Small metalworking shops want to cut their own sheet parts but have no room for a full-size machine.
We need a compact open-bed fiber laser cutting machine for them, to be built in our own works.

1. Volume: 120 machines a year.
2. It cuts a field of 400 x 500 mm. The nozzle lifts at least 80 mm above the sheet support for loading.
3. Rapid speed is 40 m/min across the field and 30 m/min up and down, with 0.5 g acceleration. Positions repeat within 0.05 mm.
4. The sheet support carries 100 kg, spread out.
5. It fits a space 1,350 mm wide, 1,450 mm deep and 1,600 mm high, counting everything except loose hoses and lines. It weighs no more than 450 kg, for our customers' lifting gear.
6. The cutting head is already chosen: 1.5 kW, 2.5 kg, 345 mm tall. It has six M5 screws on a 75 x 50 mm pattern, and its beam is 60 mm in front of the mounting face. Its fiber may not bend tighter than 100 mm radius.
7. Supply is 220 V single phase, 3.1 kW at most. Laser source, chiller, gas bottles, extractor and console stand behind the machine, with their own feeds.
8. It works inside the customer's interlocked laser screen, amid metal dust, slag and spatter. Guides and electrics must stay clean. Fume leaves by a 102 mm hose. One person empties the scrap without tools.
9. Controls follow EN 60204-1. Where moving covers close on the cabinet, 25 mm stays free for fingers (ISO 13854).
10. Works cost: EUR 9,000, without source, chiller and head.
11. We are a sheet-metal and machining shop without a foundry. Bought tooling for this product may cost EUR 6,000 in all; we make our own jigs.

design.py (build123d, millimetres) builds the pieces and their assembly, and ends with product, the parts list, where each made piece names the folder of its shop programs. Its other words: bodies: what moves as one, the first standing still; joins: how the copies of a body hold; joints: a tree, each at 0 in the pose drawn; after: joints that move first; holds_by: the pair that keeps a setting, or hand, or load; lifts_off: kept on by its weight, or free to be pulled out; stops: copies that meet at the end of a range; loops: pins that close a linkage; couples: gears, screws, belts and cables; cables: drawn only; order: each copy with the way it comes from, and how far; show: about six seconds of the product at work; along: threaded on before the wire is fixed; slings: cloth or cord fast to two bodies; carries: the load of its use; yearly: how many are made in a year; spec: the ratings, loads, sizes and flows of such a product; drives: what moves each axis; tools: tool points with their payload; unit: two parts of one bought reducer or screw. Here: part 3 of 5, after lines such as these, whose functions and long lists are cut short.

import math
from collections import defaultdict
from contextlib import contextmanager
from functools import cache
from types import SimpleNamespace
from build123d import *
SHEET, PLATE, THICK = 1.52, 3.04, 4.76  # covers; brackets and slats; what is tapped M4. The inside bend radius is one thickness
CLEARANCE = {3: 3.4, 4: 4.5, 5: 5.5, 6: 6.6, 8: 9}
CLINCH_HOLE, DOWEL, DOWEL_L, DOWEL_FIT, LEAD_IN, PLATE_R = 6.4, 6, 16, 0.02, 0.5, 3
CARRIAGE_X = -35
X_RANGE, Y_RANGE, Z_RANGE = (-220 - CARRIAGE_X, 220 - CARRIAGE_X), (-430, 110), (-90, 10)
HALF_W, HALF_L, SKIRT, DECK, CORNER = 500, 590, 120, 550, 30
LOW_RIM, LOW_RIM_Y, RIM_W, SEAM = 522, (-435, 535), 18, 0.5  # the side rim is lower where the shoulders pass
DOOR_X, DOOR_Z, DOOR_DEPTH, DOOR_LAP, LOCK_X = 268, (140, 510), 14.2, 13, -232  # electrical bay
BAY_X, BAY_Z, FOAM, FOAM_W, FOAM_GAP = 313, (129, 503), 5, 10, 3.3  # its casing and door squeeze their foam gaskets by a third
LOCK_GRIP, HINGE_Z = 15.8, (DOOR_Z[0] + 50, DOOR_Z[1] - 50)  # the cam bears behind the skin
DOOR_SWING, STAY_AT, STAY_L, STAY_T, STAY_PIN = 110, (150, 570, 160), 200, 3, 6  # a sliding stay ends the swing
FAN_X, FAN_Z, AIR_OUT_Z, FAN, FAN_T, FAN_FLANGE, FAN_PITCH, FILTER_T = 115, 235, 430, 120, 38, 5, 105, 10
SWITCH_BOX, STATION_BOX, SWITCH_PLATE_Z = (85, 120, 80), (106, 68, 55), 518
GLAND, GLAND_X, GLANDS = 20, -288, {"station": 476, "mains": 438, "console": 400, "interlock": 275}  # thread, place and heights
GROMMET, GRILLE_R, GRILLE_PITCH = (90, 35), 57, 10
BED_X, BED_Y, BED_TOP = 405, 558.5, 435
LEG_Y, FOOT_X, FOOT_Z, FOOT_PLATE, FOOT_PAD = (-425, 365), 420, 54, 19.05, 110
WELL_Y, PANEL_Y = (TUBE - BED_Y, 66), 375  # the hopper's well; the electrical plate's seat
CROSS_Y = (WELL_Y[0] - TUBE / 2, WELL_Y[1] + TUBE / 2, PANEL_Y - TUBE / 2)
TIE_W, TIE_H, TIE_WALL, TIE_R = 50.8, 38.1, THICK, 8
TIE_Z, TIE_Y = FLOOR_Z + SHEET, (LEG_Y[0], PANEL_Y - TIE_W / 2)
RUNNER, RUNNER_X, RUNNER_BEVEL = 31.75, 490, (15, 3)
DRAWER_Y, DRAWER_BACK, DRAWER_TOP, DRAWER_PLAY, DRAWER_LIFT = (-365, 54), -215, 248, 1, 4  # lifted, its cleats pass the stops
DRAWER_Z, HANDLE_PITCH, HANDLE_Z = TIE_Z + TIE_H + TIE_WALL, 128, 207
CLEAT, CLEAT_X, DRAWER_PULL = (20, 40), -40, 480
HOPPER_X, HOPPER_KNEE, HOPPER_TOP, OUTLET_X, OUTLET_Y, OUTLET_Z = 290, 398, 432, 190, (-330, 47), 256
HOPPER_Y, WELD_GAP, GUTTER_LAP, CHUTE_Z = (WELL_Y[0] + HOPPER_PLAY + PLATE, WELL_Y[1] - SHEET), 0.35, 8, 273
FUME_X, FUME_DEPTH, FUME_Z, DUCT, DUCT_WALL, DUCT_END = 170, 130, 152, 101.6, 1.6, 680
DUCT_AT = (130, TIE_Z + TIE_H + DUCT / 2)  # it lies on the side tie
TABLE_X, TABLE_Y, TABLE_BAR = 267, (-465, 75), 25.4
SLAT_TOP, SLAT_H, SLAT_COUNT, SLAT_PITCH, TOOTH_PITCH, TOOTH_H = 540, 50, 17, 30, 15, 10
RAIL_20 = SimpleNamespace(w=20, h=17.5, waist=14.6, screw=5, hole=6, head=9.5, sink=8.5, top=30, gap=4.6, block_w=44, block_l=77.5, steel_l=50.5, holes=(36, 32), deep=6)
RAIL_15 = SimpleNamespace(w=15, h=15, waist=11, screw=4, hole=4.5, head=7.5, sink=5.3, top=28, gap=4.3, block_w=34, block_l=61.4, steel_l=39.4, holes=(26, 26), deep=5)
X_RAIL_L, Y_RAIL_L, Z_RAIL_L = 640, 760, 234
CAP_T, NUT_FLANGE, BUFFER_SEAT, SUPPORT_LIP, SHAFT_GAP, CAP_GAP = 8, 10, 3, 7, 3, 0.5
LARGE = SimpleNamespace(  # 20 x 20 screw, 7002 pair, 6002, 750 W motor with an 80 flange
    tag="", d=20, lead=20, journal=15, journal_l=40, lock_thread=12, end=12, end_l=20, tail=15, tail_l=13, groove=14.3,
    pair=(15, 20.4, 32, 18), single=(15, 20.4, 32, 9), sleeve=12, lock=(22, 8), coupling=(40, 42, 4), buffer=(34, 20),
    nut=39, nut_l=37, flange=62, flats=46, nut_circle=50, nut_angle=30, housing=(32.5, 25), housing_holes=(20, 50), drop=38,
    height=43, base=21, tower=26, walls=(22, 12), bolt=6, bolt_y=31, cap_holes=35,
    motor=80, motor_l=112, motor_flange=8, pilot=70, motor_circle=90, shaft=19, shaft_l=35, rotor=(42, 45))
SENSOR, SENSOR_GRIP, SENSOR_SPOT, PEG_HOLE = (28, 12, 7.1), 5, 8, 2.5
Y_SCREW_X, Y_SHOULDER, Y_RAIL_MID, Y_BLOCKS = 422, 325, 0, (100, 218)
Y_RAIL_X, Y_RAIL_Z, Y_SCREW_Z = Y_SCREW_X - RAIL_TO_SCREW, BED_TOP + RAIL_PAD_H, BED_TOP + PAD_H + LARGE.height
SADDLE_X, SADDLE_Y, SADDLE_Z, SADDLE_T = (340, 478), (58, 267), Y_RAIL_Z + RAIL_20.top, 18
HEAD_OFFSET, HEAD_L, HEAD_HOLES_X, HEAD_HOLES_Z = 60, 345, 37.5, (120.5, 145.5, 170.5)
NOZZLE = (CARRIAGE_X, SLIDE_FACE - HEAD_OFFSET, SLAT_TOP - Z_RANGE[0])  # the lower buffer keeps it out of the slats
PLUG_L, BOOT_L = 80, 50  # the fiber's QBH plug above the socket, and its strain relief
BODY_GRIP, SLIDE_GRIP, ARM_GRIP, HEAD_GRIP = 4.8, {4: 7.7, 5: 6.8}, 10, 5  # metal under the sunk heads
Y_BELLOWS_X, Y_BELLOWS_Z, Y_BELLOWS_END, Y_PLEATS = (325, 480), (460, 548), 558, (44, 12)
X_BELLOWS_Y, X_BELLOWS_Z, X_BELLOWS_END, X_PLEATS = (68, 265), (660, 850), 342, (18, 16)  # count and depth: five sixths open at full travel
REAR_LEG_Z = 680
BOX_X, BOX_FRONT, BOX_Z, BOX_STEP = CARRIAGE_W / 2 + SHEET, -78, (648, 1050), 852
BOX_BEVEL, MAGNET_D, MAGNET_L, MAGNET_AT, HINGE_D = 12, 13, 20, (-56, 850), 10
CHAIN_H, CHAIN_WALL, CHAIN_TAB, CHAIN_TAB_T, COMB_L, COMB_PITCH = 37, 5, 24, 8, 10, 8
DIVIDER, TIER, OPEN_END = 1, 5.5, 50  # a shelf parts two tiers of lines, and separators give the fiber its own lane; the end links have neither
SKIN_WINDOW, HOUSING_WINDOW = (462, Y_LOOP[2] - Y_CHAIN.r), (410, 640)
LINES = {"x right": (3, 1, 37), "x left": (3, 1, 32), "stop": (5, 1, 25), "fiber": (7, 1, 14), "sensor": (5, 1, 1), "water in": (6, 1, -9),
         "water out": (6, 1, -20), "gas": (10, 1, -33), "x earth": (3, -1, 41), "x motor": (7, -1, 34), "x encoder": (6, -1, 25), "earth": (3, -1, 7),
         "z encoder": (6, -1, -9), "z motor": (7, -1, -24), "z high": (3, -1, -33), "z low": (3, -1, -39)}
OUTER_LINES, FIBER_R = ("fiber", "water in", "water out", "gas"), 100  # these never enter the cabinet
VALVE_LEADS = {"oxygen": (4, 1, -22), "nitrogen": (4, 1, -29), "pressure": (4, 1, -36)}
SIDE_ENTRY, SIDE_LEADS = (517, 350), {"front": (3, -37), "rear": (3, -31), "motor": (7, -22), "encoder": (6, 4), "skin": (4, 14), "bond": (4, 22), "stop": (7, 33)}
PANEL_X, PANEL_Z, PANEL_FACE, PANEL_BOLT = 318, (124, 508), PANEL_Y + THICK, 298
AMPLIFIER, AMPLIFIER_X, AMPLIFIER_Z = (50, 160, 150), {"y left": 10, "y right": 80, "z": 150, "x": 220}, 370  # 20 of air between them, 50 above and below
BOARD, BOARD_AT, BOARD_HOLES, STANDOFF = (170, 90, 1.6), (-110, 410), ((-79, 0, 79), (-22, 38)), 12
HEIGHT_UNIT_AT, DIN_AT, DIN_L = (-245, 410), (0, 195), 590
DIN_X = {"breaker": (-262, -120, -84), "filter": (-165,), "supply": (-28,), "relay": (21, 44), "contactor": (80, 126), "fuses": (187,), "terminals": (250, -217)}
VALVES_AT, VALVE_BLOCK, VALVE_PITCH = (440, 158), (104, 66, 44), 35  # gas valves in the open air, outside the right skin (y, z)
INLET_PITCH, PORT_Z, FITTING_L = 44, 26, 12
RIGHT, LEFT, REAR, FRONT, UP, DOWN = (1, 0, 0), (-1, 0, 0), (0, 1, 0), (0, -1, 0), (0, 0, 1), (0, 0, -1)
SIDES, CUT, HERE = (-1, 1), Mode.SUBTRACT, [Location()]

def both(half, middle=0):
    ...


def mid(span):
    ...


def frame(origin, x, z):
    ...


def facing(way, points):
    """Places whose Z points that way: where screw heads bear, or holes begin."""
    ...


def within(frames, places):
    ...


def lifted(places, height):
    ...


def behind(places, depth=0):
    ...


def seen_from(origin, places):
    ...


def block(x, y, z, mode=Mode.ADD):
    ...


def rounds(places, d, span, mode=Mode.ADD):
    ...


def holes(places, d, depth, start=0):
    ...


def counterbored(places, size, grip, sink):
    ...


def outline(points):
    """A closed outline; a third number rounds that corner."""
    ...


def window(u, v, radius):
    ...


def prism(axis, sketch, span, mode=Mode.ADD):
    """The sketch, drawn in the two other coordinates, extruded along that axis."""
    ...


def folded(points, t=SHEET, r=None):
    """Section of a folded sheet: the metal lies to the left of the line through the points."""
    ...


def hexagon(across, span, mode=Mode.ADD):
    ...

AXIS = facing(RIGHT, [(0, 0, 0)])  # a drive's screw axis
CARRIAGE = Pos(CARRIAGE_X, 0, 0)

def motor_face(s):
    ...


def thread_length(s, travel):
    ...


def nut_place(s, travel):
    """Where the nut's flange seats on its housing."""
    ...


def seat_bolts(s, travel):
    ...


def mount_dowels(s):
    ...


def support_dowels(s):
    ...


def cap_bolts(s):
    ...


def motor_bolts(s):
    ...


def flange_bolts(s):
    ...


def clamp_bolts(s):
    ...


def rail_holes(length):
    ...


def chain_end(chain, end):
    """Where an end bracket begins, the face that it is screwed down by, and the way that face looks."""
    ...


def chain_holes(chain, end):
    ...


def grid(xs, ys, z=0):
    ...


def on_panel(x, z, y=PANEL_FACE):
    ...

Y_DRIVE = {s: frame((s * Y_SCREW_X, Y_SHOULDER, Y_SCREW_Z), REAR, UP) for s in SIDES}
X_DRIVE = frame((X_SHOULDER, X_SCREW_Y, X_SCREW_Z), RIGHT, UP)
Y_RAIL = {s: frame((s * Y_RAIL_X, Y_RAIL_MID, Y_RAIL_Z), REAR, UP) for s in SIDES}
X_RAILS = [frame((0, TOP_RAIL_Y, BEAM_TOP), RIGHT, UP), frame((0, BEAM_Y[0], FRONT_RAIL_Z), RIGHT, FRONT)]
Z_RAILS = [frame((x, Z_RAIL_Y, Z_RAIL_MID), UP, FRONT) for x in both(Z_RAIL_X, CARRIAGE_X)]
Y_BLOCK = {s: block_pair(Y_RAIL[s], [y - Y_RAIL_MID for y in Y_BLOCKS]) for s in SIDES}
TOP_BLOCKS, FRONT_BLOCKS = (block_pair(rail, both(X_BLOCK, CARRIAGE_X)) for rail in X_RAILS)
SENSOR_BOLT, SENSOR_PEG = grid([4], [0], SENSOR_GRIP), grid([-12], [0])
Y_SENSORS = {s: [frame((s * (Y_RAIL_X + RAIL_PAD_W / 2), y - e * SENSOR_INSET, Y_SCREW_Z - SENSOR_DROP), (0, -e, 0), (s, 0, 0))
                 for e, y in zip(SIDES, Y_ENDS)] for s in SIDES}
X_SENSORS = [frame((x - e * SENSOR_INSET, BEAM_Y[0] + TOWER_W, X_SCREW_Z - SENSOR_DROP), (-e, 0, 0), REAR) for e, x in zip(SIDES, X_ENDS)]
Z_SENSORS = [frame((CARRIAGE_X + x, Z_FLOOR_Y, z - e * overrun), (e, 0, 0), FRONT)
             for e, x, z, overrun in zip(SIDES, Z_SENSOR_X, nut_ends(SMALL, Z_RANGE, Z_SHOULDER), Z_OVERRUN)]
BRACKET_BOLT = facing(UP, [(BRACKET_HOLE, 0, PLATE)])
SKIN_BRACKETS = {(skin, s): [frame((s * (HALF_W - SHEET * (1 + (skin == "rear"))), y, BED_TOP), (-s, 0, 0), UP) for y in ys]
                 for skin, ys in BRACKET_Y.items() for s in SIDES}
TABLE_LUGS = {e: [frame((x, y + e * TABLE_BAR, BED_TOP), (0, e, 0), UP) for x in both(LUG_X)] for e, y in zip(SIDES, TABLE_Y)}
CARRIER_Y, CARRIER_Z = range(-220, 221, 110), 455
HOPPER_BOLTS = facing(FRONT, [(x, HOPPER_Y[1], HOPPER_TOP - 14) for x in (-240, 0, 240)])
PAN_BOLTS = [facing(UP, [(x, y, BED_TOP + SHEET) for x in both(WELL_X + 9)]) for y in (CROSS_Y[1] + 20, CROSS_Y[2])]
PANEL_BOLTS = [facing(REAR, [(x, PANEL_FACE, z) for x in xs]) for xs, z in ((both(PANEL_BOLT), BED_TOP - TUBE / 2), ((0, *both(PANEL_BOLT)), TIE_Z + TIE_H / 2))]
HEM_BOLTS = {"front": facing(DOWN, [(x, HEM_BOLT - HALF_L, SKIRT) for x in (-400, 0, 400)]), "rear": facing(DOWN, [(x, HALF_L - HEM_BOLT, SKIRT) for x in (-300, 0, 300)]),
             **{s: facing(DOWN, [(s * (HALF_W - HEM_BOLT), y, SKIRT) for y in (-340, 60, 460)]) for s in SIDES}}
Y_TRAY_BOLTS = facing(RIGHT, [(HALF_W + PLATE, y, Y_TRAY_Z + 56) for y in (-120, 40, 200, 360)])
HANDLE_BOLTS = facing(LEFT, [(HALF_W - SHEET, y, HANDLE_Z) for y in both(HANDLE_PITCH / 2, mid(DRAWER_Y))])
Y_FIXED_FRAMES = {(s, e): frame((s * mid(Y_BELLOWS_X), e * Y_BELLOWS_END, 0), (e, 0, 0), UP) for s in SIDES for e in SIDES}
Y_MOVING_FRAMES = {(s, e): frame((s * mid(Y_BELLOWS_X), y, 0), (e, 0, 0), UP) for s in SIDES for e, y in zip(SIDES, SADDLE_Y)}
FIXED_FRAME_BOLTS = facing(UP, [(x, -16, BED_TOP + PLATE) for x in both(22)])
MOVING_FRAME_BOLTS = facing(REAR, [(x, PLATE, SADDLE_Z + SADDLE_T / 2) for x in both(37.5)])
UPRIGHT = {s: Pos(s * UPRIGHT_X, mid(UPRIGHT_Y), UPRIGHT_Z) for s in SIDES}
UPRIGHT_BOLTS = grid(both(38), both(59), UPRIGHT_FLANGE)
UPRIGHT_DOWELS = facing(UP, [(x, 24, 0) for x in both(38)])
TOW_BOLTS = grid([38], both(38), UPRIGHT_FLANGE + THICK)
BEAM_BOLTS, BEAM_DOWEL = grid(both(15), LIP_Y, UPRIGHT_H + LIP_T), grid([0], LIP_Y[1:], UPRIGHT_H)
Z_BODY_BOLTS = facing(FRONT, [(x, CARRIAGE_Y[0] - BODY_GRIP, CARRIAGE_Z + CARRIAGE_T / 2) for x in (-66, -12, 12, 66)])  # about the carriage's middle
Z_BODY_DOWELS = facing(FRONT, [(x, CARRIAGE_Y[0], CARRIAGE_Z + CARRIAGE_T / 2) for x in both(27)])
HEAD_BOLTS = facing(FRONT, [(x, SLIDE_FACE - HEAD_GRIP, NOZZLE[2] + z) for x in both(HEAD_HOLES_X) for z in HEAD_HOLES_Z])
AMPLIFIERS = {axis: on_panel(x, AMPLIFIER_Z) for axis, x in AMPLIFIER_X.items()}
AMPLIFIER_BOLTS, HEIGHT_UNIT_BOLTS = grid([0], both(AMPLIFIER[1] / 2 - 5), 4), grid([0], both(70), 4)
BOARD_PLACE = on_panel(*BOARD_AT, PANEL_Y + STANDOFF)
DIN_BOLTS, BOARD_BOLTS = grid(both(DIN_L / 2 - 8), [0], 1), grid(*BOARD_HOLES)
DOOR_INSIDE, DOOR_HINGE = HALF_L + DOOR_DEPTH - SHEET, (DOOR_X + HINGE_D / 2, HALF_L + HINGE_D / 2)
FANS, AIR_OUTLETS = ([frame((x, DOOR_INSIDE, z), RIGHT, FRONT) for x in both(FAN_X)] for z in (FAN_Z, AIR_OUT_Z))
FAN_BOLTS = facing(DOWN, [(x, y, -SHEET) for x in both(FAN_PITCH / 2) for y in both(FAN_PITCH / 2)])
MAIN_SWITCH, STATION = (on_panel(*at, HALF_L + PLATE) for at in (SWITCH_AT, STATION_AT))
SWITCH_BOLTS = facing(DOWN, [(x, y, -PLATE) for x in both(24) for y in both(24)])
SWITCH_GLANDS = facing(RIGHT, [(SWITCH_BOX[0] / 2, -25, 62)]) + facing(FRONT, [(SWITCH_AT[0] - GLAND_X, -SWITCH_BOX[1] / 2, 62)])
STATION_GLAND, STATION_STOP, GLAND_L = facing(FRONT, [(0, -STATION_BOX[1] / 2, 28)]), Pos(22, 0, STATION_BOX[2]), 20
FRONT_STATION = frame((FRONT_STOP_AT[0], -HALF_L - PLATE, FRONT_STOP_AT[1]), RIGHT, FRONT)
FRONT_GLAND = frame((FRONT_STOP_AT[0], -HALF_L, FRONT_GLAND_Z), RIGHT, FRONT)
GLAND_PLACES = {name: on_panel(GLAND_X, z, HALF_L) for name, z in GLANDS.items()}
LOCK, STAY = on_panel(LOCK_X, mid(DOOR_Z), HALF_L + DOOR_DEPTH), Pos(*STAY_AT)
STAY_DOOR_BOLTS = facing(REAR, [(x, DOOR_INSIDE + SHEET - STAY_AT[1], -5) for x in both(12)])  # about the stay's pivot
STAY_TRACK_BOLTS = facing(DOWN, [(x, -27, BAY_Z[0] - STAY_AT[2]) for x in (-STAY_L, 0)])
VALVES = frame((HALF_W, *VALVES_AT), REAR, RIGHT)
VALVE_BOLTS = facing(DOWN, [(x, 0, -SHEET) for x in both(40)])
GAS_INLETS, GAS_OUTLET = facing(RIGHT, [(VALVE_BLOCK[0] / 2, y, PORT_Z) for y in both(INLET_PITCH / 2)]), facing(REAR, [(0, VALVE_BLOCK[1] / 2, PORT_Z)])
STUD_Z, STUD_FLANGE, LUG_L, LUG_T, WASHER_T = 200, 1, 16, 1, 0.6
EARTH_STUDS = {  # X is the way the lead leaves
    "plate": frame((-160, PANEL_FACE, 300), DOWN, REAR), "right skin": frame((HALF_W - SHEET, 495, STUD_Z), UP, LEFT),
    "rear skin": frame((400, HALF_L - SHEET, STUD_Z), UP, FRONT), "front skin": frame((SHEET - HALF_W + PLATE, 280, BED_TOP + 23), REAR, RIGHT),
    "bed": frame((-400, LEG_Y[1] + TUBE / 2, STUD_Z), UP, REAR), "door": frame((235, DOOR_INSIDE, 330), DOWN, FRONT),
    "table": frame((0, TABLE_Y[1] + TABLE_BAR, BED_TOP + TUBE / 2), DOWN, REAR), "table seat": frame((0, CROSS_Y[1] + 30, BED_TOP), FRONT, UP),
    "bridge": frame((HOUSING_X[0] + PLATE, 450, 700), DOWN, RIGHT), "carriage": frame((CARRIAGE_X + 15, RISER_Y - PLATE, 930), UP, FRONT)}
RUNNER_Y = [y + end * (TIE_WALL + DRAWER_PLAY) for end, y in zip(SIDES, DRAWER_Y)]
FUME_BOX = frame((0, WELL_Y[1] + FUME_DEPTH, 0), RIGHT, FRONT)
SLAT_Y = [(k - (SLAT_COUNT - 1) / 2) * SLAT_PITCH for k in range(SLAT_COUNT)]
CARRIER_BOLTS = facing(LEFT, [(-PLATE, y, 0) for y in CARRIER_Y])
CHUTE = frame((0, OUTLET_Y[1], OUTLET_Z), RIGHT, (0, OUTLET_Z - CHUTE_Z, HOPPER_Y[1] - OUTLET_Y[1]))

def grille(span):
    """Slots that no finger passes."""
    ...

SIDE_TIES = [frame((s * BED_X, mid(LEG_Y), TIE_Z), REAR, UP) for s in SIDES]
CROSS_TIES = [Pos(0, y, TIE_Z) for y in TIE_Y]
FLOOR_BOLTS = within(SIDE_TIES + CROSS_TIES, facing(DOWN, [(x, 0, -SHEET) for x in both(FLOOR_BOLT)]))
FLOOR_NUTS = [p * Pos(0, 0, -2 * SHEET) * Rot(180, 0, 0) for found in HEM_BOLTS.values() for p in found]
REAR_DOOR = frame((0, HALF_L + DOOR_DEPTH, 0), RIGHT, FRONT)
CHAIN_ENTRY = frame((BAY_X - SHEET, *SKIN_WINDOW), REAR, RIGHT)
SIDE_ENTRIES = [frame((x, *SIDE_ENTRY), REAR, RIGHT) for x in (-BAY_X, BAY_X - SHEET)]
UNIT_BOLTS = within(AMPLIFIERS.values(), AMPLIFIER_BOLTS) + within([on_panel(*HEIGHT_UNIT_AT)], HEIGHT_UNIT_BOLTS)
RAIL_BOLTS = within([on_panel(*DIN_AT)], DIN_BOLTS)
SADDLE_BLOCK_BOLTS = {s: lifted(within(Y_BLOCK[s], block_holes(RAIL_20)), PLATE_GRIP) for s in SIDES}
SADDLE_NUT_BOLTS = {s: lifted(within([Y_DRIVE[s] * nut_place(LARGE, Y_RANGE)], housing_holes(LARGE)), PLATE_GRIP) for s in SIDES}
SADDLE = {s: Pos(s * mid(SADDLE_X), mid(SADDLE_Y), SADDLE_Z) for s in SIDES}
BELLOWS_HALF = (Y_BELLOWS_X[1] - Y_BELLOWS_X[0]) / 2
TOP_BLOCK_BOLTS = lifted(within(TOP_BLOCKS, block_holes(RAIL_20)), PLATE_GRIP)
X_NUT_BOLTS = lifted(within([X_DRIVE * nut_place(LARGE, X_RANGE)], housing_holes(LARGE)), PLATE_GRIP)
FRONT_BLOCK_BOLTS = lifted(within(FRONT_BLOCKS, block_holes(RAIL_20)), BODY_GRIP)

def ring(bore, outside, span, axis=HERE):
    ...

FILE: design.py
def servo_rotor(s):
    face = motor_face(s)
    with BuildPart() as rotor:
        rounds(AXIS, s.shaft, (face - s.shaft_l, face + s.motor_l - 16))
        chamfer(rotor.edges().filter_by(GeomType.CIRCLE), LEAD_IN)
        rounds(AXIS, s.rotor[0], (face + 15, face + 15 + s.rotor[1]))
    return rotor.part


def make_limit_switch():
    with BuildPart() as sensor:
        prism("z", window(both(SENSOR[0] / 2), both(SENSOR[1] / 2), 1.5), (0, SENSOR[2]))
        holes(SENSOR_BOLT, 3.2, SENSOR_GRIP)
        rounds(SENSOR_BOLT, 6.2, (0, SENSOR[2]), CUT)
        rounds(SENSOR_PEG, PEG_HOLE - 0.1, (-2.5, 0))  # keeps it from turning
        holes(grid([-SENSOR_SPOT], [0], SENSOR[2]), 7, 0.1)  # its sensing face
    return sensor.part


def bellows(length, pleats, across, feet, top):
    """A pleated hood along X, open below. Its stiffeners are left out"""
    count, depth = pleats
    with BuildPart() as hood:
        for k in range(2 * count + 1):
            fold = depth * (k % 2)
            a, b, z = across[0] + fold, across[1] - fold, top - fold
            with BuildSketch(Plane.YZ.offset(k * length / (2 * count))):
                Polygon((a, feet[0]), (a + 1, feet[0]), (a + 1, z - 1), (b - 1, z - 1), (b - 1, feet[1]), (b, feet[1]), (b, z), (a, z), align=None)
        loft(ruled=True, clean=False)
    return hood.part


def y_bellows(end):
    return bellows(Y_BELLOWS_END - end * SADDLE_Y[end > 0] - PLATE, Y_PLEATS, both(BELLOWS_HALF), [Y_BELLOWS_Z[0]] * 2, Y_BELLOWS_Z[1])


def x_bellows(side):
    return bellows(X_BELLOWS_END - side * CARRIAGE_X - BOX_X, X_PLEATS, X_BELLOWS_Y, (X_BELLOWS_Z[0], REAR_LEG_Z), X_BELLOWS_Z[1])


def chain_seams(chain, stations):
    """The joint between two closed links, and the pivot on each cheek."""
    with BuildPart() as seam:
        Box(1.6, CHAIN_H + 2, chain.w + 2)
        Box(2, CHAIN_H - 2.4, chain.w - 2.4, mode=CUT)
        for side in SIDES:
            rounds(facing((0, 0, side), [(10, 0, side * chain.w / 2)]), 11, (-0.8, 1))
    with Locations(*stations):
        add(seam.part, mode=CUT)


def run_stations(chain, length, y):
    pitch = math.pi * chain.r / chain.links
    return [Pos(-k * pitch, y, 0) for k in range(1, int((length - 10) // pitch) + 1)]


def end_bracket(chain, end):
    """Two threaded bushes, and a comb to which each line is tied."""
    x, y, seat = chain_end(chain, end)
    span, teeth = (y, y - seat * CHAIN_TAB_T), chain.w // COMB_PITCH
    block((x - CHAIN_TAB, x), span, both(chain.w / 2))
    holes(chain_holes(chain, end), 5, CHAIN_TAB_T)
    with Locations(*[(0, 0, (k - (teeth - 1) / 2) * COMB_PITCH) for k in range(teeth)]):
        block((x - CHAIN_TAB - COMB_L, x - CHAIN_TAB), (mid(span), span[1]), both(COMB_PITCH / 4))


def chain_band(chain, across, length):
    """The bend and that length of the moving run, between two distances from the chain's middle."""
    with BuildSketch() as band:
        Circle(chain.r + across[1])
        Circle(chain.r + across[0], mode=CUT)
        Rectangle(2 * chain.r, 4 * chain.r, align=(Align.MIN, Align.CENTER), mode=Mode.INTERSECT)
        with Locations((-length / 2, chain.r + mid(across))):
            Rectangle(length, across[1] - across[0])
    return band.sketch


def chain_loop(chain):
    """The moving run with the bend, which truly travels half as far. The links that pass between the runs are a tongue in the fixed run"""
    with BuildPart() as loop:
        for wall, tongue, mode in ((0, CHAIN_WALL - 1.5, Mode.ADD), (CHAIN_WALL, CHAIN_WALL, CUT)):
            extrude(chain_band(chain, both(CHAIN_H / 2 - wall), chain.moving), chain.w / 2 - wall, both=True, mode=mode)
            block((-chain.shared, 0), both(CHAIN_H / 2 - tongue, -chain.r), both(chain.w / 2 - tongue), mode)
        block((-chain.shared, -CHAIN_TAB), (-chain.r - CHAIN_H / 2, -chain.r - TIER), both(chain.w / 2), CUT)  # the tongue passes over the end bracket
        if chain.shelf:
            extrude(chain_band(chain, both(DIVIDER / 2), chain.moving - OPEN_END), chain.w / 2 - CHAIN_WALL, both=True)
        for lane in chain.separators:
            inside = CHAIN_H / 2 - CHAIN_WALL
            prism("z", chain_band(chain, (0 if chain.shelf else -inside, inside), chain.moving - OPEN_END), both(DIVIDER / 2, lane))
        end_bracket(chain, "moving")
        chain_seams(chain, [Rot(0, 0, -180 * k / chain.links) * Pos(0, chain.r, 0) for k in range(chain.links)] + run_stations(chain, chain.moving, chain.r))
    return loop.part


def chain_run(chain):
    """The fixed run with its end bracket."""
    wall = CHAIN_WALL - 1.7
    with BuildPart() as run:
        block((-chain.fixed, 0), both(CHAIN_H / 2, -chain.r), both(chain.w / 2))
        block((-chain.fixed, 0), both(CHAIN_H / 2 - wall, -chain.r), both(chain.w / 2 - wall), CUT)
        end_bracket(chain, "fixed")
        chain_seams(chain, run_stations(chain, chain.fixed, -chain.r))
    return run.part


# The cutting head, about its nozzle's tip
WATER_PORT, GAS_PORT, SENSOR_PORT = (41, 14, 215), (52, -8, 128), (-52, -8, 250)


def make_cutting_head():
    with BuildPart() as head:
        with Locations((0, 0, 39)):
            Cone(19, 27, 22)  # capacitive sensor body
        prism("z", outline([(-32, -24), (-24, -32), (24, -32), (32, -24), (32, 32), (-32, 32)]), (50, 205))
        prism("z", outline([(-28, -22), (-22, -28), (22, -28), (28, -22), (28, 28), (-28, 28)]), (205, 255))  # collimator
        block(both(27), (32, HEAD_OFFSET), both(31.5, HEAD_HOLES_Z[1]))
        prism("y", window(both(45), both(31.5, HEAD_HOLES_Z[1]), 4), (HEAD_OFFSET - 12, HEAD_OFFSET))
        counterbored(seen_from(Pos(0, *NOZZLE[1:]), HEAD_BOLTS), 5, HEAD_GRIP, 12 - HEAD_GRIP)
        prism("x", outline([(-32, 112), (-37, 128), (-37, 180), (-32, 196)]), both(24))  # focus unit
        block(both(21), (-30, -28), (216, 234))  # upper window's cover
        prism("y", window(both(19), (60, 78), 4), (-33, -32))  # sensor cover
        for x, y, z in ((15, -30, 225), (14, -33, 69), (20, -37, 132), (20, -37, 176)):  # their screws
            rounds(facing(FRONT, [(side * x, y, z) for side in SIDES]), 5, (0, 1.5))
            rounds(facing(FRONT, [(side * x, y, z) for side in SIDES]), 2.2, (0, 1.5), CUT)
        for side in SIDES:  # water elbows
            rounds(facing((side, 0, 0), [(0, WATER_PORT[1], WATER_PORT[2] - 28)]), 10, (30, WATER_PORT[0]))
            rounds(grid([side * WATER_PORT[0]], [WATER_PORT[1]]), 12, (WATER_PORT[2] - 35, WATER_PORT[2]))
        block((32, GAS_PORT[0] + 9), both(10, GAS_PORT[1]), (81, 104))
        rounds(grid([GAS_PORT[0]], [GAS_PORT[1]]), 16, (104, GAS_PORT[2]))
        block((SENSOR_PORT[0] - 8, -28), both(14, SENSOR_PORT[1]), (190, 238))  # preamplifier
        rounds(grid([SENSOR_PORT[0]], [SENSOR_PORT[1]]), 12, (238, SENSOR_PORT[2]))
    return head.part


def make_fiber_socket():
    with BuildPart() as socket:  # QBH
        rounds(HERE, 45, (255, 318))
        rounds(HERE, 35, (318, HEAD_L))
        chamfer(socket.edges().sort_by(Axis.Z)[-1], 4)
        rounds(HERE, 18, (HEAD_L, HEAD_L + PLUG_L))
        rounds(HERE, 12, (HEAD_L, HEAD_L + PLUG_L + BOOT_L))
    return socket.part


def make_focus_dial():
    with BuildPart() as dial:
        at = facing(FRONT, [(0, -37, 155)])
        rounds(at, 43, (0, 1))
        rounds(at, 24, (0, 2.5))
        rounds(at, 6, (1, 2.5), CUT)
    return dial.part


def make_window_drawer():
    with BuildPart() as drawer:
        block(both(24), (-35, -32), (91, 108))
        rounds(facing(FRONT, [(x, -35, 99.5) for x in both(18)]), 11, (0, 7))
    return drawer.part


def make_ceramic_ring():
    with BuildPart() as part:  # with its lock ring
        rounds(HERE, 41, (17, 28))
        rounds(HERE, 24, (11, 17))
        rounds(HERE, 10, (11, 28), CUT)
    return part.part


def make_nozzle():
    with BuildPart() as nozzle:
        with BuildSketch(Plane.XZ):
            Polygon((1, 0), (2.5, 0), (14, 8), (14, 11), (5, 11), align=None)
        revolve(axis=Axis.Z)
    return nozzle.part


# Door furniture and electrical units

def make_hinge_pin_half():
    with BuildPart() as half:
        rounds(HERE, HINGE_D, (-20, 0))
        fillet(half.edges().sort_by(Axis.Z)[0], 3.6)
        rounds(HERE, 5.5, (0, 14))
    return half.part


def make_hinge_socket_half():
    with BuildPart() as half:
        rounds(HERE, HINGE_D, (0, 20))
        fillet(half.edges().sort_by(Axis.Z)[-1], 3.6)
        rounds(HERE, 5.7, (0, 15), CUT)
    return half.part


def make_door_magnet():
    with BuildPart() as magnet:
        rounds(HERE, MAGNET_D, (0, MAGNET_L))
        rounds(HERE, 4, (0, 8), CUT)
    return magnet.part


def make_stay_bracket():
    face = DOOR_INSIDE - STAY_AT[1]
    with BuildPart() as bracket:
        block(both(20), (face - STAY_T, face), (-12, 2 * STAY_T + 0.2))
        block(both(10), (-10, face), (STAY_T + 0.2, 2 * STAY_T + 0.2))
        rounds(HERE, STAY_PIN, (-1.5, 2 * STAY_T))
        rounds(HERE, 11, (-1.5, -0.2))
        holes(STAY_DOOR_BOLTS, 4, STAY_T, SHEET)
    return bracket.part


def make_stay_arm():
    with BuildPart() as arm:
        prism("z", window((-STAY_L - 8, 8), both(8), 7), (0, STAY_T))
        rounds(HERE, STAY_PIN + 0.2, (0, STAY_T), CUT)
        for d, span in ((11, (-1.8, 0)), (STAY_PIN, (-7, 0)), (11, (-7, -STAY_T - 2.2))):  # the rivet that slides in the track
            rounds(grid([-STAY_L], [0]), d, span)
    return arm.part


def make_stay_track():
    pivot = (STAY.inverse() * Pos(*DOOR_HINGE) * Rot(0, 0, -DOOR_SWING) * Pos(*DOOR_HINGE).inverse() * STAY).position
    slot, foot = (-STAY_L - 4, pivot.X - math.sqrt(STAY_L ** 2 - pivot.Y ** 2)), BAY_Z[0] + SHEET - STAY_AT[2]
    with BuildPart() as track:
        prism("x", folded([(-36, foot), (-12, foot), (-12, -2 - STAY_T), (11, -2 - STAY_T)], STAY_T), (-STAY_L - 15, 20))
        with BuildSketch(Plane.XY.offset(-2)):
            with Locations((mid(slot), 0)):
                SlotOverall(slot[1] - slot[0] + STAY_PIN, STAY_PIN + 0.2)
        extrude(amount=-STAY_T, mode=CUT)
        holes(STAY_TRACK_BOLTS, 4, STAY_T, SHEET)
    return track.part


def gasket(x, z, y):
    """A frame of foam strip under the edge of a box of that half width and height."""
    for grow, mode in ((FOAM_W / 2 - 1, Mode.ADD), (-FOAM_W / 2 - 1, CUT)):
        block(both(x + grow), (y, y + FOAM), (z[0] - grow, z[1] + grow), mode)


def make_bay_gasket():
    with BuildPart() as strip:
        gasket(BAY_X, BAY_Z, PANEL_FACE)
    return strip.part


def make_door_gasket():
    with BuildPart() as strip:
        gasket(DOOR_X, DOOR_Z, HALF_L)
        for z in HINGE_Z:
            block((DOOR_X, DOOR_X + FOAM_W), (HALF_L, HALF_L + FOAM), both(22, z), CUT)
    return strip.part


def make_cam_lock_barrel():
    with BuildPart() as barrel:
        rounds(HERE, 19, (-15.5, 0))
        block(both(10), both(8), (-16, 0), Mode.INTERSECT)
        rounds(HERE, 23, (0, 2.5))
        rounds(HERE, 13.1, (-16, 2.5), CUT)
    return barrel.part


def make_cam_lock_plug():
    with BuildPart() as plug:
        rounds(HERE, 13, (-LOCK_GRIP, 2.6))
        rounds(HERE, 15, (2.6, 3.6))
        block(both(1), both(3.75), (-10, 3.6), CUT)
    return plug.part


def make_cam_lock_cam():
    with BuildPart() as cam:
        prism("z", window((-8, 35), both(8), 6), (-LOCK_GRIP - 2, -LOCK_GRIP))
    return cam.part


def make_drawer_handle():
    with BuildPart() as handle:
        prism("z", outline([(0, -71), (34, -71, 14), (34, 71, 14), (0, 71), (0, 57), (24, 57, 5), (24, -57, 5), (0, -57)]), both(7))
        holes(facing(LEFT, [(0, y, 0) for y in both(HANDLE_PITCH / 2)]), 5, 10)
    return handle.part


def grommet_layer(grow, span, mode=Mode.ADD):
    prism("z", window(both(GROMMET[0] / 2 + grow), both(GROMMET[1] / 2 + grow), 4 + grow), span, mode)


def cable_entry(bores=()):
    """A rubber plate that snaps into a wall, pierced for each cable as (diameter, x, y)."""
    with BuildPart() as entry:
        for grow, span in ((0, (0, SHEET)), (2, (-1.2, 0)), (2, (SHEET, SHEET + 1.2))):
            grommet_layer(grow, span)
        for d, x, y in bores:
            rounds(grid([x], [y]), d, (-2, 4), CUT)
    return entry.part


def make_chain_cable_entry():
    return cable_entry([(d, -lane, -tier * TIER) for name, (d, tier, lane) in {**LINES, **VALVE_LEADS}.items() if name not in OUTER_LINES])


def make_side_cable_entry():  # on the right, the slit for the stop station's cord stays shut
    return cable_entry([(d, y, 0) for d, y in SIDE_LEADS.values()])


def make_edge_grommet():
    with BuildPart() as grommet:
        add(cable_entry())
        grommet_layer(-1.5, (-2, 4), CUT)
    return grommet.part


def cable_gland(size, grip):
    with BuildPart() as gland:
        hexagon(size + 5, (0, 6.5))
        rounds(HERE, size, (-8, 10))
        hexagon(size + 5, (10, 20))
        with Locations((0, 0, 23.5)):
            Cone(size / 2 + 2, size / 2 - 1.5, 7)
        rounds(HERE, size - 7, (-8, 12), CUT)
        rounds(HERE, grip, (12, 27), CUT)
    return gland.part


def make_fan():
    with BuildPart() as fan:
        for span in ((0, FAN_FLANGE), (FAN_T - FAN_FLANGE, FAN_T)):
            prism("z", window(both(FAN / 2), both(FAN / 2), 6), span)
        rounds(HERE, FAN - 1, (0, FAN_T))
        rounds(HERE, 115, (0, FAN_T), CUT)
        rounds(HERE, 64, (0, 36))
        with PolarLocations(44, 3):
            Box(28, 5, 4, align=(Align.CENTER, Align.CENTER, Align.MIN))
        with Locations((0, 0, 21)):
            with PolarLocations(41, 5):
                Box(26, 36, 1.5, rotation=(40, 0, 0))
        holes(FAN_BOLTS, 4, FAN_T, SHEET)
    return fan.part


def make_fan_filter():
    with BuildPart() as guard:  # the mat inside is left out
        span = (-SHEET - FILTER_T, -SHEET)
        prism("z", window(both(FAN / 2 + 1.5), both(FAN / 2 + 1.5), 6), span)
        grille(span)
        holes(lifted(FAN_BOLTS, FILTER_T), CLEARANCE[4], FILTER_T)
    return guard.part


def switch_box(size, glands):
    """A moulded box with a screwed lid, its cable glands, and threaded inserts in its back."""
    (u, v), depth = (both(half / 2) for half in size[:2]), size[2]
    prism("z", window(u, v, 6), (0, depth))
    holes(grid(both(u[1] - 7), both(v[1] - 7), depth), 7, 4)
    rounds(glands, GLAND + 4, (0, GLAND_L))
    holes(SWITCH_BOLTS, 4, 10, PLATE)

def make_main_switch_body():
    with BuildPart() as body:
        switch_box(SWITCH_BOX, SWITCH_GLANDS)
    return body.part


def make_main_switch_knob():
    with BuildPart() as knob:
        prism("z", window(both(32), both(32), 4), (0, 6))
        rounds(HERE, 38, (6, 14))
        prism("z", window(both(6), both(22), 4), (6, 32))
    return knob.part


def make_stop_station():
    with BuildPart() as station:
        switch_box(STATION_BOX, STATION_GLAND)
        holes([STATION_STOP], 22, 13)
        for d, height in ((29.5, 9), (22, 11)):  # reset button
            rounds(grid([-24], [0], STATION_BOX[2]), d, (0, height))
    return station.part


def make_stop_button():
    with BuildPart() as button:
        rounds(HERE, 40, (20, 39))
        fillet(button.edges().sort_by(Axis.Z)[-1], 8)
        rounds(HERE, 29.5, (0, 11))
        rounds(HERE, 22, (-13, 20))
    return button.part


def make_stop_contacts():
    with BuildPart() as contacts:  # with the fixing ring
        add(ring(22, 29, (-14, -SHEET)))
        block(both(15), both(19), (-29, -14))
    return contacts.part


def make_servo_drive():
    w, h, d = AMPLIFIER
    with BuildPart() as unit:
        block(both(w / 2), both(h / 2), (0, 4))
        block(both(w / 2), both(h / 2 - 11), (0, d))
        for k in range(5):  # heat sink
            block(both(2, 8 * k - 16), both(h / 2), (8, 36), CUT)
        for y in (-45, -10, 25):  # motor, encoder and command plugs
            block((-4, 16), both(14, y), (d, d + 10))
        block(both(18), (48, 62), (d - 1, d), CUT)  # display
        holes(AMPLIFIER_BOLTS, CLEARANCE[4], 4)
    return unit.part


def make_height_controller():
    with BuildPart() as unit:
        block(both(45), both(76), (0, 4))
        prism("z", window(both(45), both(62), 4), (0, 40))
        holes(HEIGHT_UNIT_BOLTS, CLEARANCE[4], 4)
    return unit.part


def make_din_rail():  # EN 60715, 35 x 7.5
    half = [(13.5, 0), (13.5, 6.5), (17.5, 6.5), (17.5, 7.5), (12.5, 7.5), (12.5, 1)]
    with BuildPart() as rail:
        prism("x", outline(half + [(-y, z) for y, z in half[::-1]]), both(DIN_L / 2))
        holes(DIN_BOLTS, CLEARANCE[4], 1)
    return rail.part


def din_unit(width, height, shoulder, depth, poles):
    """A unit that clips on the rail, with a row of screw terminals on each shoulder."""
    half = [(17.5, 7.5), (17.5, 6.5), (16.9, 6.5), (18, 4), (height / 2, 4), (height / 2, shoulder), (height / 4, shoulder), (height / 4, depth)]
    with BuildPart() as unit:
        prism("x", outline(half + [(-y, z) for y, z in half[::-1]]), both(width / 2 - 0.1))
        holes(grid([(k + 0.5) * width / poles - width / 2 for k in range(poles)], both(0.38 * height), shoulder), min(7, 0.6 * width / poles), 5)
    return unit.part


def make_gas_valve_block():
    (length, width, height), coils = VALVE_BLOCK, (-VALVE_PITCH, 0, VALVE_PITCH)
    with BuildPart() as valves:
        block(both(length / 2), both(width / 2), (0, height))
        rounds(GAS_INLETS + GAS_OUTLET, 16, (0, FITTING_L))
        rounds(grid(coils, [0]), 14, (height, 50))
        for x in coils:
            prism("z", window(both(14, x), both(18), 4), (50, 88))
        holes(VALVE_BOLTS, 5, 10, SHEET)
    return valves.part


def make_standoff():
    return ring(3, 4.2, (0, STANDOFF))


def make_earth_stud():
    with BuildPart() as stud:
        rounds(HERE, 6.5, (0, STUD_FLANGE))
        rounds(HERE, 5, (0, 10))
    return stud.part


def make_earth_lug():
    with BuildPart() as lug:
        add(ring(5.3, 10, (0, LUG_T)))
        block((4, LUG_L), both(2.5), (0, LUG_T))
        block((8, LUG_L), both(2.5), (0, 5))
    return lug.part


# ======== Where each copy sits, in the order of assembly
# Each weldment is coated before anything is screwed to it, and the cables are laid before the covers go on: the order has no step for either

AT, BODIES, JOINS, STEPS = defaultdict(list), defaultdict(list), [], [[]]


def copies(piece, body, places):
    names = [f"{piece}-{len(AT[piece]) + k + 1}" for k in range(len(places))]
    AT[piece] += places
    BODIES[body] += names
    return names


def put(names, way=UP, travel=300, **how):
    STEPS[-1].append({"put": list(names), **({"from": way, "travel": travel} if STEPS[-1] and "path" not in how else {}), **how})


def fit(piece, body, places=HERE, way=UP, travel=300, **how):
    names = copies(piece, body, list(places))
    put(names, way, travel, **how)
    return names


def axis_of(place):
    return tuple(round(v, 6) + 0.0 for v in Plane(place).z_dir)


def push_in(piece, body, places, travel=35, **how):
    """Screws and the like, each along its own axis."""
    names = copies(piece, body, places)
    for way in dict.fromkeys(map(axis_of, places)):
        put([n for n, p in zip(names, places) if axis_of(p) == way], way, travel, **how)
    return names


def join(how, these, those):
    JOINS.extend([a, b, how] for a in these for b in those)


@contextmanager
def on_the_bench(name, way=UP, travel=300, **how):
    STEPS.append([])
    yield
    steps = STEPS.pop()
    STEPS[-1].append({"group": name, "steps": steps})
    put(["@" + name], way, travel, **how)


def dowels(body, places, host):
    join("press", push_in("Dowel", body, lifted(places, -DOWEL_L / 2)), host)


def screw_drive(name, s, at, travel, fixed, moving, plugs, seats):
    """Screw, nut, bearings, coupling and motor are built up on the bench and set on four dowels. The nut housing finds its place on the screw.
    The nut's flange screws are tightened last, with the housing fast to its plate and the nut run up to the fixed bearing."""
    axis, turning = name[0].upper(), name + " screw"
    out, back = tuple(Plane(at).x_dir), tuple(-Plane(at).x_dir)
    nut_at, tail_at = at * nut_place(s, travel), at * Pos(-thread_length(s, travel), 0, 0)

    def sized(piece):
        return s.tag + piece.lower() if s.tag else piece

    def along(x, origin=at):
        return within([origin], lifted(AXIS, x))

    dowels(fixed, within([at], mount_dowels(s)), seats[:1])
    dowels(fixed, within([tail_at], support_dowels(s)), seats[-1:])
    with on_the_bench(name + " drive", axis_of(at), 450):
        screw, nut = copies(axis + " ball screw", turning, [at]), copies(axis + " ball nut", moving, [nut_at])
        put(screw + nut)
        riding = nut + fit(sized("Nut housing"), moving, [nut_at], out, 400) + push_in("Button screw M5x16 with thread lock", moving, within([nut_at], flange_bolts(s)))
        near = fit(sized("Buffer"), fixed, along(-CAP_T - s.buffer[1]), out, 90)
        join("glue", near, fit(sized("Bearing cap"), fixed, [at], out, 90))
        put(copies(sized("Fixed bearing inner"), turning, along(0)) + copies(sized("Fixed bearing outer"), fixed, along(0)), out, 70)
        fit(sized("Motor mount"), fixed, [at], out, 70)
        push_in("Button screw M4x16 with thread lock", fixed, within([at], cap_bolts(s)),
                aside={part: tuple(90 * v for v in back) for part in riding})  # the nut is run back
        fit(sized("Spacer sleeve"), turning, along(s.pair[3]), out, 100)
        fit(sized("Bearing lock nut"), turning, along(s.pair[3] + s.sleeve), out, 100)
        clutch = fit(sized("Coupling"), turning, [at], out, 70)
        motor, rotor = copies(sized("Servo motor"), fixed, [at * Rot(plugs, 0, 0)]), copies(sized("Servo rotor"), turning, [at])
        put(motor + rotor, out, 50)
        push_in("Cap screw M6x20 with thread lock" if s is LARGE else "Cap screw M5x16 with thread lock", fixed, within([at], motor_bolts(s)))
        push_in("Cap screw M4x12 with thread lock" if s is LARGE else "Cap screw M3x12 with thread lock", turning, within([at], clamp_bolts(s)))
        join("clamp", clutch, screw + rotor)
        far = fit(sized("Buffer"), fixed, along(SUPPORT_LIP - BUFFER_SEAT, tail_at), back, 50)
        join("glue", far, fit(sized("End support"), fixed, [tail_at], back, 50))
        inner = copies(sized("Floating bearing inner"), turning, along(-s.single[3], tail_at))
        put(inner + copies(sized("Floating bearing outer"), fixed, along(-s.single[3], tail_at)), back, 30)
        join("press", inner, screw)
        join("snap", fit(sized("Circlip"), turning, along(-s.single[3] - 1.05, tail_at), back, 20), screw)
    push_in("Cap screw M6x30 with thread lock" if s is LARGE else "Cap screw M5x20 with thread lock", fixed, within([at], seat_bolts(s, travel)))
    return SimpleNamespace(name=turning, on=fixed, at=tuple(at.position), axis=out, lead=s.lead, screw=screw[0], nut=nut[0], motor=motor + rotor, buffers=far + near)


def guide(axis, rail, length, rails, fixed, screw):
    for place in rails:
        fit(axis + " rail", fixed, [place], axis_of(place), 120)
    push_in(screw, fixed, lifted(within(rails, rail_holes(length)), rail.h - rail.sink))


def chain(axis, at, fixed, moving, **how):
    put(copies(axis + " cable chain run", fixed, [at]) + copies(axis + " cable chain loop", moving, [at]), **how)


def hinges(places, post, post_body, door, door_body, way, half="Hinge socket half"):
    for place in places:
        pin, socket = copies("Hinge pin half", post_body, [place]), copies(half, door_body, [place])
        put(pin + socket, way, 30)
        join("weld", pin, post)
        join("weld", socket, door)


def earth_point(name, body, host):
    """A stud, welded on and masked before coating, with the ring of its earth lead."""
    at = [EARTH_STUDS[name]]
    join("weld", push_in("Earth stud", body, at), host)
    for piece, height in (("Earth lug", 0), ("Toothed lock washer", LUG_T), ("Earth nut", LUG_T + WASHER_T)):
        push_in(piece, body, lifted(at, STUD_FLANGE + height))


# ---- Bed: MIG welded in a jig, machined on its pads and powder coated. Its vibration ageing has no step of its own
BEAMS = {-1: fit("Side beam left", "frame", [Pos(-BED_X, 0, BED_TOP)])}
CROSS = [fit(n + " cross beam", "frame", [Pos(0, y, BED_TOP)], RIGHT)[0] for n, y in zip(("Front", "Middle", "Rear"), CROSS_Y)]
BEAMS[1] = fit("Side beam right", "frame", [Pos(BED_X, 0, BED_TOP)], RIGHT)
LEGS, PADS, TIES = {}, {}, []
for side, hand in zip(SIDES, ("left", "right")):
    LEGS[side] = fit("Leg", "frame", [Pos(side * BED_X, y, FOOT_Z + FOOT_PLATE) for y in LEG_Y], DOWN)
    for leg, y in zip(LEGS[side], LEG_Y):
        join("weld", [leg], fit("Foot plate", "frame", [frame((side * BED_X, y, FOOT_Z), (side, 0, 0), UP)], DOWN))
    TIES += fit("Side tie", "frame", [SIDE_TIES[side > 0]], (side, 0, 0))
    join("weld", TIES[-1:], LEGS[side])
    pads = fit("Rail pad " + hand, "frame", [Pos(side * Y_RAIL_X, Y_RAIL_MID, Y_RAIL_Z)]) + fit("Motor pad", "frame", [Y_DRIVE[side]])
    pads += fit("Support pad", "frame", [Y_DRIVE[side] * Pos(-thread_length(LARGE, Y_RANGE), 0, 0)])
    join("weld", BEAMS[side], CROSS + LEGS[side] + pads)
    PADS[side] = pads[1:]
for k, name in enumerate(("Front tie", "Rear tie")):
    join("weld", fit(name, "frame", [CROSS_TIES[k]], DOWN), [LEGS[s][k] for s in SIDES])
RUNNERS = fit("Drawer runner", "frame", [frame((0, y, TIE_Z + TIE_H), (-e, 0, 0), UP) for e, y in zip(SIDES, RUNNER_Y)], RIGHT, 1000)
join("weld", RUNNERS, TIES)
STOP_Y = [y - e * (RUNNER + CLEAT[1] / 2) for e, y in zip(SIDES, RUNNER_Y)]
for runner, y in zip(RUNNERS, STOP_Y):
    join("weld", fit("Drawer stop", "frame", [Pos(CLEAT_X + CLEAT[0] + DRAWER_PULL, y, DRAWER_Z - SEAM)], RIGHT), [runner])
join("weld", fit("Drawer hood", "frame", way=RIGHT, travel=800), RUNNERS)
box, duct = fit("Fume box", "frame", [FUME_BOX], DOWN), fit("Fume duct", "frame", [Pos(FUME_X, *DUCT_AT)], RIGHT, 400)
join("weld", box, [CROSS[1]] + duct)
join("weld", duct, TIES[1:])
earth_point("bed", "frame", LEGS[-1][1:])
earth_point("table seat", "frame", CROSS[1:2])

# ---- Floor, feet and electrical plate
with on_the_bench("floor", DOWN):
    sheet = fit("Floor sheet", "frame")
    join("press", push_in("Clinch nut", "frame", FLOOR_NUTS), sheet)
push_in("Button screw M4x8", "frame", FLOOR_BOLTS)
for k, (x, y) in enumerate((x, y) for x in both(FOOT_X) for y in LEG_Y):
    with on_the_bench(f"foot {k + 1}", DOWN, 60):
        fit("Levelling foot", "frame", [Pos(x, y, 0)])
        fit("Foot lock nut", "frame", [Pos(x, y, FOOT_Z - 10)], UP, 70)
with on_the_bench("electrical plate", path=[(0, 20, 0), (0, 0, 450)]):
    sheet = fit("Electrical plate", "frame")
    earth_point("plate", "frame", sheet)
    join("press", fit("Standoff", "frame", within([on_panel(*BOARD_AT, PANEL_Y)], BOARD_BOLTS), FRONT, 30), sheet)
    join("glue", fit("Bay gasket", "frame", way=REAR), sheet)
    push_in("Z servo drive", "frame", [AMPLIFIERS["z"]])
    push_in("Servo drive", "frame", [place for axis, place in AMPLIFIERS.items() if axis != "z"])
    for name, at in (("Height controller", HEIGHT_UNIT_AT), ("DIN rail", DIN_AT)):
        push_in(name, "frame", [on_panel(*at)])
    push_in("Button screw M4x8", "frame", UNIT_BOLTS)
    push_in("Button screw M4x6", "frame", RAIL_BOLTS)
    ON_THE_RAIL = ("Main breaker", "Control breaker", "Fan breaker", "Line filter", "Power supply", "Safety relay", "Safety relay", "Contactor", "Contactor",
                   "Drive fuses", "Terminal row", "Earth terminals")
    for name, x in zip(ON_THE_RAIL, [x for row in DIN_X.values() for x in row]):
        join("snap", push_in(name, "frame", [on_panel(x, DIN_AT[1])], 130), ["DIN rail-1"])
    push_in("Terminal board", "frame", [BOARD_PLACE])
    push_in("Button screw M3x6", "frame", within([BOARD_PLACE], lifted(BOARD_BOLTS, BOARD[2])))
push_in("Button screw M6x12", "frame", PANEL_BOLTS[0])
push_in("Button screw M4x10", "frame", PANEL_BOLTS[1])

# ---- Hopper, table and rear pan
with on_the_bench("hopper", UP, 400):
    ends = fit("Hopper vent wall", "frame", [Pos(0, HOPPER_Y[1], 0)])
    flanks = [fit("Hopper side " + hand, "frame", [frame((s * HOPPER_X, 0, 0), (0, s, 0), UP)], FRONT)[0] for s, hand in zip(SIDES, ("left", "right"))]
    join("weld", ends + fit("Hopper front", "frame", [Pos(0, HOPPER_Y[0], 0)], FRONT), flanks)
    join("weld", fit("Hopper chute", "frame", [CHUTE]), ends)
push_in("Button screw M6x10", "frame", HOPPER_BOLTS)
with on_the_bench("table"):
    ends = fit("Table end bar", "frame", [Pos(0, TABLE_Y[0] - TABLE_BAR / 2, BED_TOP)])
    bars = [frame((s * TABLE_X, mid(TABLE_Y), BED_TOP), (s, 0, 0), UP) for s in SIDES]
    flanks = fit("Table side bar", "frame", bars, REAR)
    ends += fit("Table end bar", "frame", [Pos(0, TABLE_Y[1] + TABLE_BAR / 2, BED_TOP)], REAR)
    join("weld", ends, flanks)
    for e, bar in zip(SIDES, ends):
        join("weld", fit("Table lug", "frame", TABLE_LUGS[e], (0, e, 0)), [bar])
    earth_point("table", "frame", ends[1:])
    CARRIERS = fit("Slat carrier", "frame", lifted(bars, CARRIER_Z - BED_TOP))
    push_in("Button screw M4x8", "frame", within(AT["Slat carrier"], CARRIER_BOLTS))
push_in("Button screw M6x10", "frame", within(TABLE_LUGS[-1] + TABLE_LUGS[1], BRACKET_BOLT))
join("rests", fit("Slat", "frame", [Pos(0, mid(TABLE_Y) + y, SLAT_TOP) for y in SLAT_Y]), CARRIERS)
fit("Rear pan", "frame")
push_in("Button screw M6x10", "frame", PAN_BOLTS[0] + PAN_BOLTS[1])

# ---- Y limit switches, and the frames that carry the Y bellows
Y_PLATES = {}
for side, hand in zip(SIDES, ("left", "right")):
    fit("Limit switch", "frame", Y_SENSORS[side], path=[(side * 5, 0, 0), (0, 0, 150)])
    push_in("Button screw M3x10 with thread lock", "frame", within(Y_SENSORS[side], SENSOR_BOLT))
    with on_the_bench(hand + " bellows frame"):
        Y_PLATES[side, -1] = fit("Y end plate", "frame", [Y_FIXED_FRAMES[side, -1]])
        angles = fit("Bellows guide", "frame", [frame((side * x, 0, Y_BELLOWS_Z[0]), (-side * e, 0, 0), UP) for e, x in zip(SIDES, Y_BELLOWS_X)], REAR)
        Y_PLATES[side, 1] = fit("Y end plate", "frame", [Y_FIXED_FRAMES[side, 1]], REAR)
        join("weld", angles, Y_PLATES[side, -1] + Y_PLATES[side, 1])
    push_in("Button screw M6x10", "frame", within([Y_FIXED_FRAMES[side, end] for end in SIDES], FIXED_FRAME_BOLTS))

# ---- Skins: decks TIG welded and ground, brackets spot welded; the trim is bonded with acrylic tape
with on_the_bench("rear skin", REAR):
    skin, brackets = fit("Rear skin", "frame"), SKIN_BRACKETS["rear", -1] + SKIN_BRACKETS["rear", 1]
    join("weld", fit("Angle bracket", "frame", brackets) + fit("Rear deck", "frame"), skin)
    casing = fit("Bay casing", "frame", way=FRONT)
    join("weld", fit("Bay floor", "frame", way=FRONT), skin + casing)
    join("weld", casing + fit("Switch plate", "frame", way=REAR), skin)
    door = fit("Rear door", "rear door", [REAR_DOOR], REAR)
    lower, upper = (Pos(*DOOR_HINGE, z) for z in HINGE_Z)
    hinges([lower, upper * Rot(180, 0, 0)], skin, "frame", door, "rear door", REAR)  # the pins face each other, so that the door can't be lifted off
    earth_point("rear skin", "frame", skin)
    earth_point("door", "rear door", door)
    join("glue", fit("Door gasket", "frame", path=[(0, 8, 0), (-800, 0, 0)], aside=dict.fromkeys(BODIES["rear door"], (0, 100, 0))), skin)  # with the door open
    put(copies("Stay track", "frame", [STAY]) + copies("Stay arm", "door stay", [STAY]) + copies("Stay bracket", "rear door", [STAY]), path=[(0, 0, 10), (0, -300, 0)])
    push_in("Button screw M4x6", "frame", within([STAY], STAY_TRACK_BOLTS))
    push_in("Button screw M4x6", "rear door", within([STAY], STAY_DOOR_BOLTS))
    put(copies("Cam lock barrel", "rear door", [LOCK]) + copies("Cam lock plug", "door lock", [LOCK]), REAR, 40)
    push_in("Cam lock nut", "rear door", behind([LOCK], SHEET))
    fit("Cam lock cam", "door lock", [LOCK], FRONT)
    fit("Fan", "rear door", FANS, FRONT, 35)  # both blow in, so that the bay stands above room pressure
    fit("Fan filter", "rear door", FANS + AIR_OUTLETS, REAR)
    push_in("Button screw M4x16", "rear door", within(FANS + AIR_OUTLETS, lifted(FAN_BOLTS, FILTER_T)))
    push_in("Filter nut", "rear door", within(AIR_OUTLETS, behind(FAN_BOLTS, SHEET)))
    join("snap", push_in("Chain cable entry", "frame", [CHAIN_ENTRY]) + push_in("Side cable entry", "frame", SIDE_ENTRIES), casing)
    put(copies("Main switch body", "frame", [MAIN_SWITCH]) + copies("Main switch knob", "frame", lifted([MAIN_SWITCH], SWITCH_BOX[2])), REAR)
    put(copies("Stop station", "frame", [STATION]) + copies("Stop station button", "frame", [STATION * STATION_STOP]), REAR)
    push_in("Button screw M4x10", "frame", within([MAIN_SWITCH, STATION], SWITCH_BOLTS))
    for gland, lines in (("Cable gland", ["mains"]), ("Small cable gland", ["station", "console", "interlock"])):
        places = [GLAND_PLACES[line] for line in lines]
        push_in(gland, "frame", places)
        push_in("Gland nut", "frame", behind(places, SHEET))
push_in("Button screw M6x10", "frame", within(brackets, BRACKET_BOLT))
ROUND_THE_CORNER = [(0, -165, 0), (-150, 0, 0)]
with on_the_bench("front skin", path=ROUND_THE_CORNER):
    skin, brackets = fit("Front skin", "frame"), SKIN_BRACKETS["front", -1] + SKIN_BRACKETS["front", 1] + SKIN_BRACKETS["side", -1]
    join("weld", fit("Angle bracket", "frame", brackets[:2]) + fit("Angle bracket", "frame", brackets[2:], RIGHT) + fit("Front deck", "frame")
         + fit("Front stop plate", "frame", way=FRONT), skin)
    earth_point("front skin", "frame", ["Angle bracket-7"])  # the rearmost on the left wall
    put(copies("Stop station", "frame", [FRONT_STATION]) + copies("Stop station button", "frame", [FRONT_STATION * STATION_STOP]), FRONT)
    push_in("Button screw M4x10", "frame", within([FRONT_STATION], SWITCH_BOLTS))
    push_in("Small cable gland", "frame", [FRONT_GLAND])
    push_in("Gland nut", "frame", behind([FRONT_GLAND], SHEET))
join("glue", fit("Front trim", "frame", path=ROUND_THE_CORNER), skin)
with on_the_bench("right skin", RIGHT):
    skin = fit("Side skin right", "frame")
    join("weld", fit("Angle bracket", "frame", SKIN_BRACKETS["side", 1], LEFT), skin)
    earth_point("right skin", "frame", skin)
    join("press", push_in("Clinch nut", "frame", behind(Y_TRAY_BOLTS, PLATE + SHEET)), skin)
    fit("Gas valve block", "frame", [VALVES], RIGHT)
    push_in("Button screw M5x10", "frame", within([VALVES], VALVE_BOLTS))
    join("snap", push_in("Edge grommet", "frame", [frame((HALF_W - SHEET, *SKIN_WINDOW), REAR, RIGHT)]), skin)
join("glue", fit("Side trim", "frame", [Pos(HALF_W + SHEET / 2, 0, 0)], RIGHT), skin)
push_in("Button screw M6x10", "frame", within(brackets + SKIN_BRACKETS["side", 1], BRACKET_BOLT))
push_in("Button screw M5x6", "frame", [place for found in HEM_BOLTS.values() for place in found])
with on_the_bench("drawer", path=[(DRAWER_PULL - 5, 0, 0), (0, 0, PLATE), (300, 0, 0)]):
    tray = fit("Scrap drawer", "drawer", [Pos(0, 0, DRAWER_Z)])
    join("weld", tray, fit("Drawer front", "drawer", way=RIGHT) + fit("Drawer liner", "drawer", [Pos(0, 0, DRAWER_Z + SHEET)]))
    join("weld", tray, fit("Drawer cleat", "drawer", [Pos(CLEAT_X, y - 4 * e, DRAWER_Z) for e, y in zip(SIDES, STOP_Y)], DOWN))
    fit("Drawer handle", "drawer", [Pos(HALF_W + SHEET, mid(DRAWER_Y), HANDLE_Z)], RIGHT)
    push_in("Button screw M5x10", "drawer", HANDLE_BOLTS)
fit("Y chain tray", "frame", way=RIGHT)
push_in("Button screw M5x8 with thread lock", "frame", Y_TRAY_BOLTS)

# ---- Y axis: rail, screw drive, saddle and upright on each side
Y_SCREWS, Y_FRAMES = {}, {}
for side, hand in zip(SIDES, ("left", "right")):
    guide("Y", RAIL_20, Y_RAIL_L, [Y_RAIL[side]], "frame", "Cap screw M5x16 with thread lock")
    for place, y in zip(Y_BLOCK[side], Y_BLOCKS):
        fit("Y rail block", "bridge", [place], path=[(0, 420 - y, 0), (0, 0, 100)])
    Y_SCREWS[side] = screw_drive("y " + hand, LARGE, Y_DRIVE[side], Y_RANGE, "frame", "bridge", -90 * side, PADS[side])
    saddle = fit("Saddle " + hand, "bridge", [SADDLE[side]])
    push_in("Cap screw M5x16 with thread lock", "bridge", SADDLE_BLOCK_BOLTS[side])
    push_in("Cap screw M6x20 with thread lock", "bridge", SADDLE_NUT_BOLTS[side])
    dowels("bridge", within([UPRIGHT[side]], UPRIGHT_DOWELS), saddle)
    dowels("bridge", within([UPRIGHT[side]], BEAM_DOWEL), fit("Upright", "bridge", [UPRIGHT[side]]))
    push_in("Cap screw M8x30 with thread lock", "bridge", within([UPRIGHT[side]], UPRIGHT_BOLTS))
    for end in SIDES:
        Y_FRAMES[side, end] = fit("Y end frame", "bridge", [Y_MOVING_FRAMES[side, end]])
        push_in("Button screw M4x10 with thread lock", "bridge", within([Y_MOVING_FRAMES[side, end]], MOVING_FRAME_BOLTS))
fit("Y chain bracket", "bridge")
push_in("Cap screw M6x16 with thread lock", "bridge", within([UPRIGHT[1]], TOW_BOLTS))

# ---- X axis
CROSSBEAM = fit("Crossbeam", "bridge")
push_in("Cap screw M8x25 with thread lock", "bridge", within(UPRIGHT.values(), BEAM_BOLTS))
fit("Limit switch", "bridge", X_SENSORS, REAR, 150)
push_in("Button screw M3x10 with thread lock", "bridge", within(X_SENSORS, SENSOR_BOLT))
guide("X", RAIL_20, X_RAIL_L, X_RAILS, "bridge", "Cap screw M5x20 with thread lock")
for k in (0, 1):
    fit("X rail block", "carriage", [TOP_BLOCKS[k], FRONT_BLOCKS[k]], RIGHT, 600)
X_SCREW = screw_drive("x", LARGE, X_DRIVE, X_RANGE, "bridge", "carriage", 180, CROSSBEAM)
dowels("carriage", within([CARRIAGE], Z_BODY_DOWELS), fit("Carriage plate", "carriage", [CARRIAGE]))
push_in("Cap screw M5x16 with thread lock", "carriage", TOP_BLOCK_BOLTS)
push_in("Cap screw M6x20 with thread lock", "carriage", X_NUT_BOLTS)

# ---- Z axis and head
Z_BODY = fit("Z body", "carriage", [CARRIAGE], FRONT)
push_in("Cap screw M5x10 with thread lock", "carriage", FRONT_BLOCK_BOLTS)
push_in("Cap screw M5x16 with thread lock", "carriage", within([CARRIAGE], Z_BODY_BOLTS))
push_in("Limit switch", "carriage", Z_SENSORS, 60)
push_in("Button screw M3x10 with thread lock", "carriage", within(Z_SENSORS, SENSOR_BOLT))
guide("Z", RAIL_15, Z_RAIL_L, Z_RAILS, "carriage", "Cap screw M4x16 with thread lock")
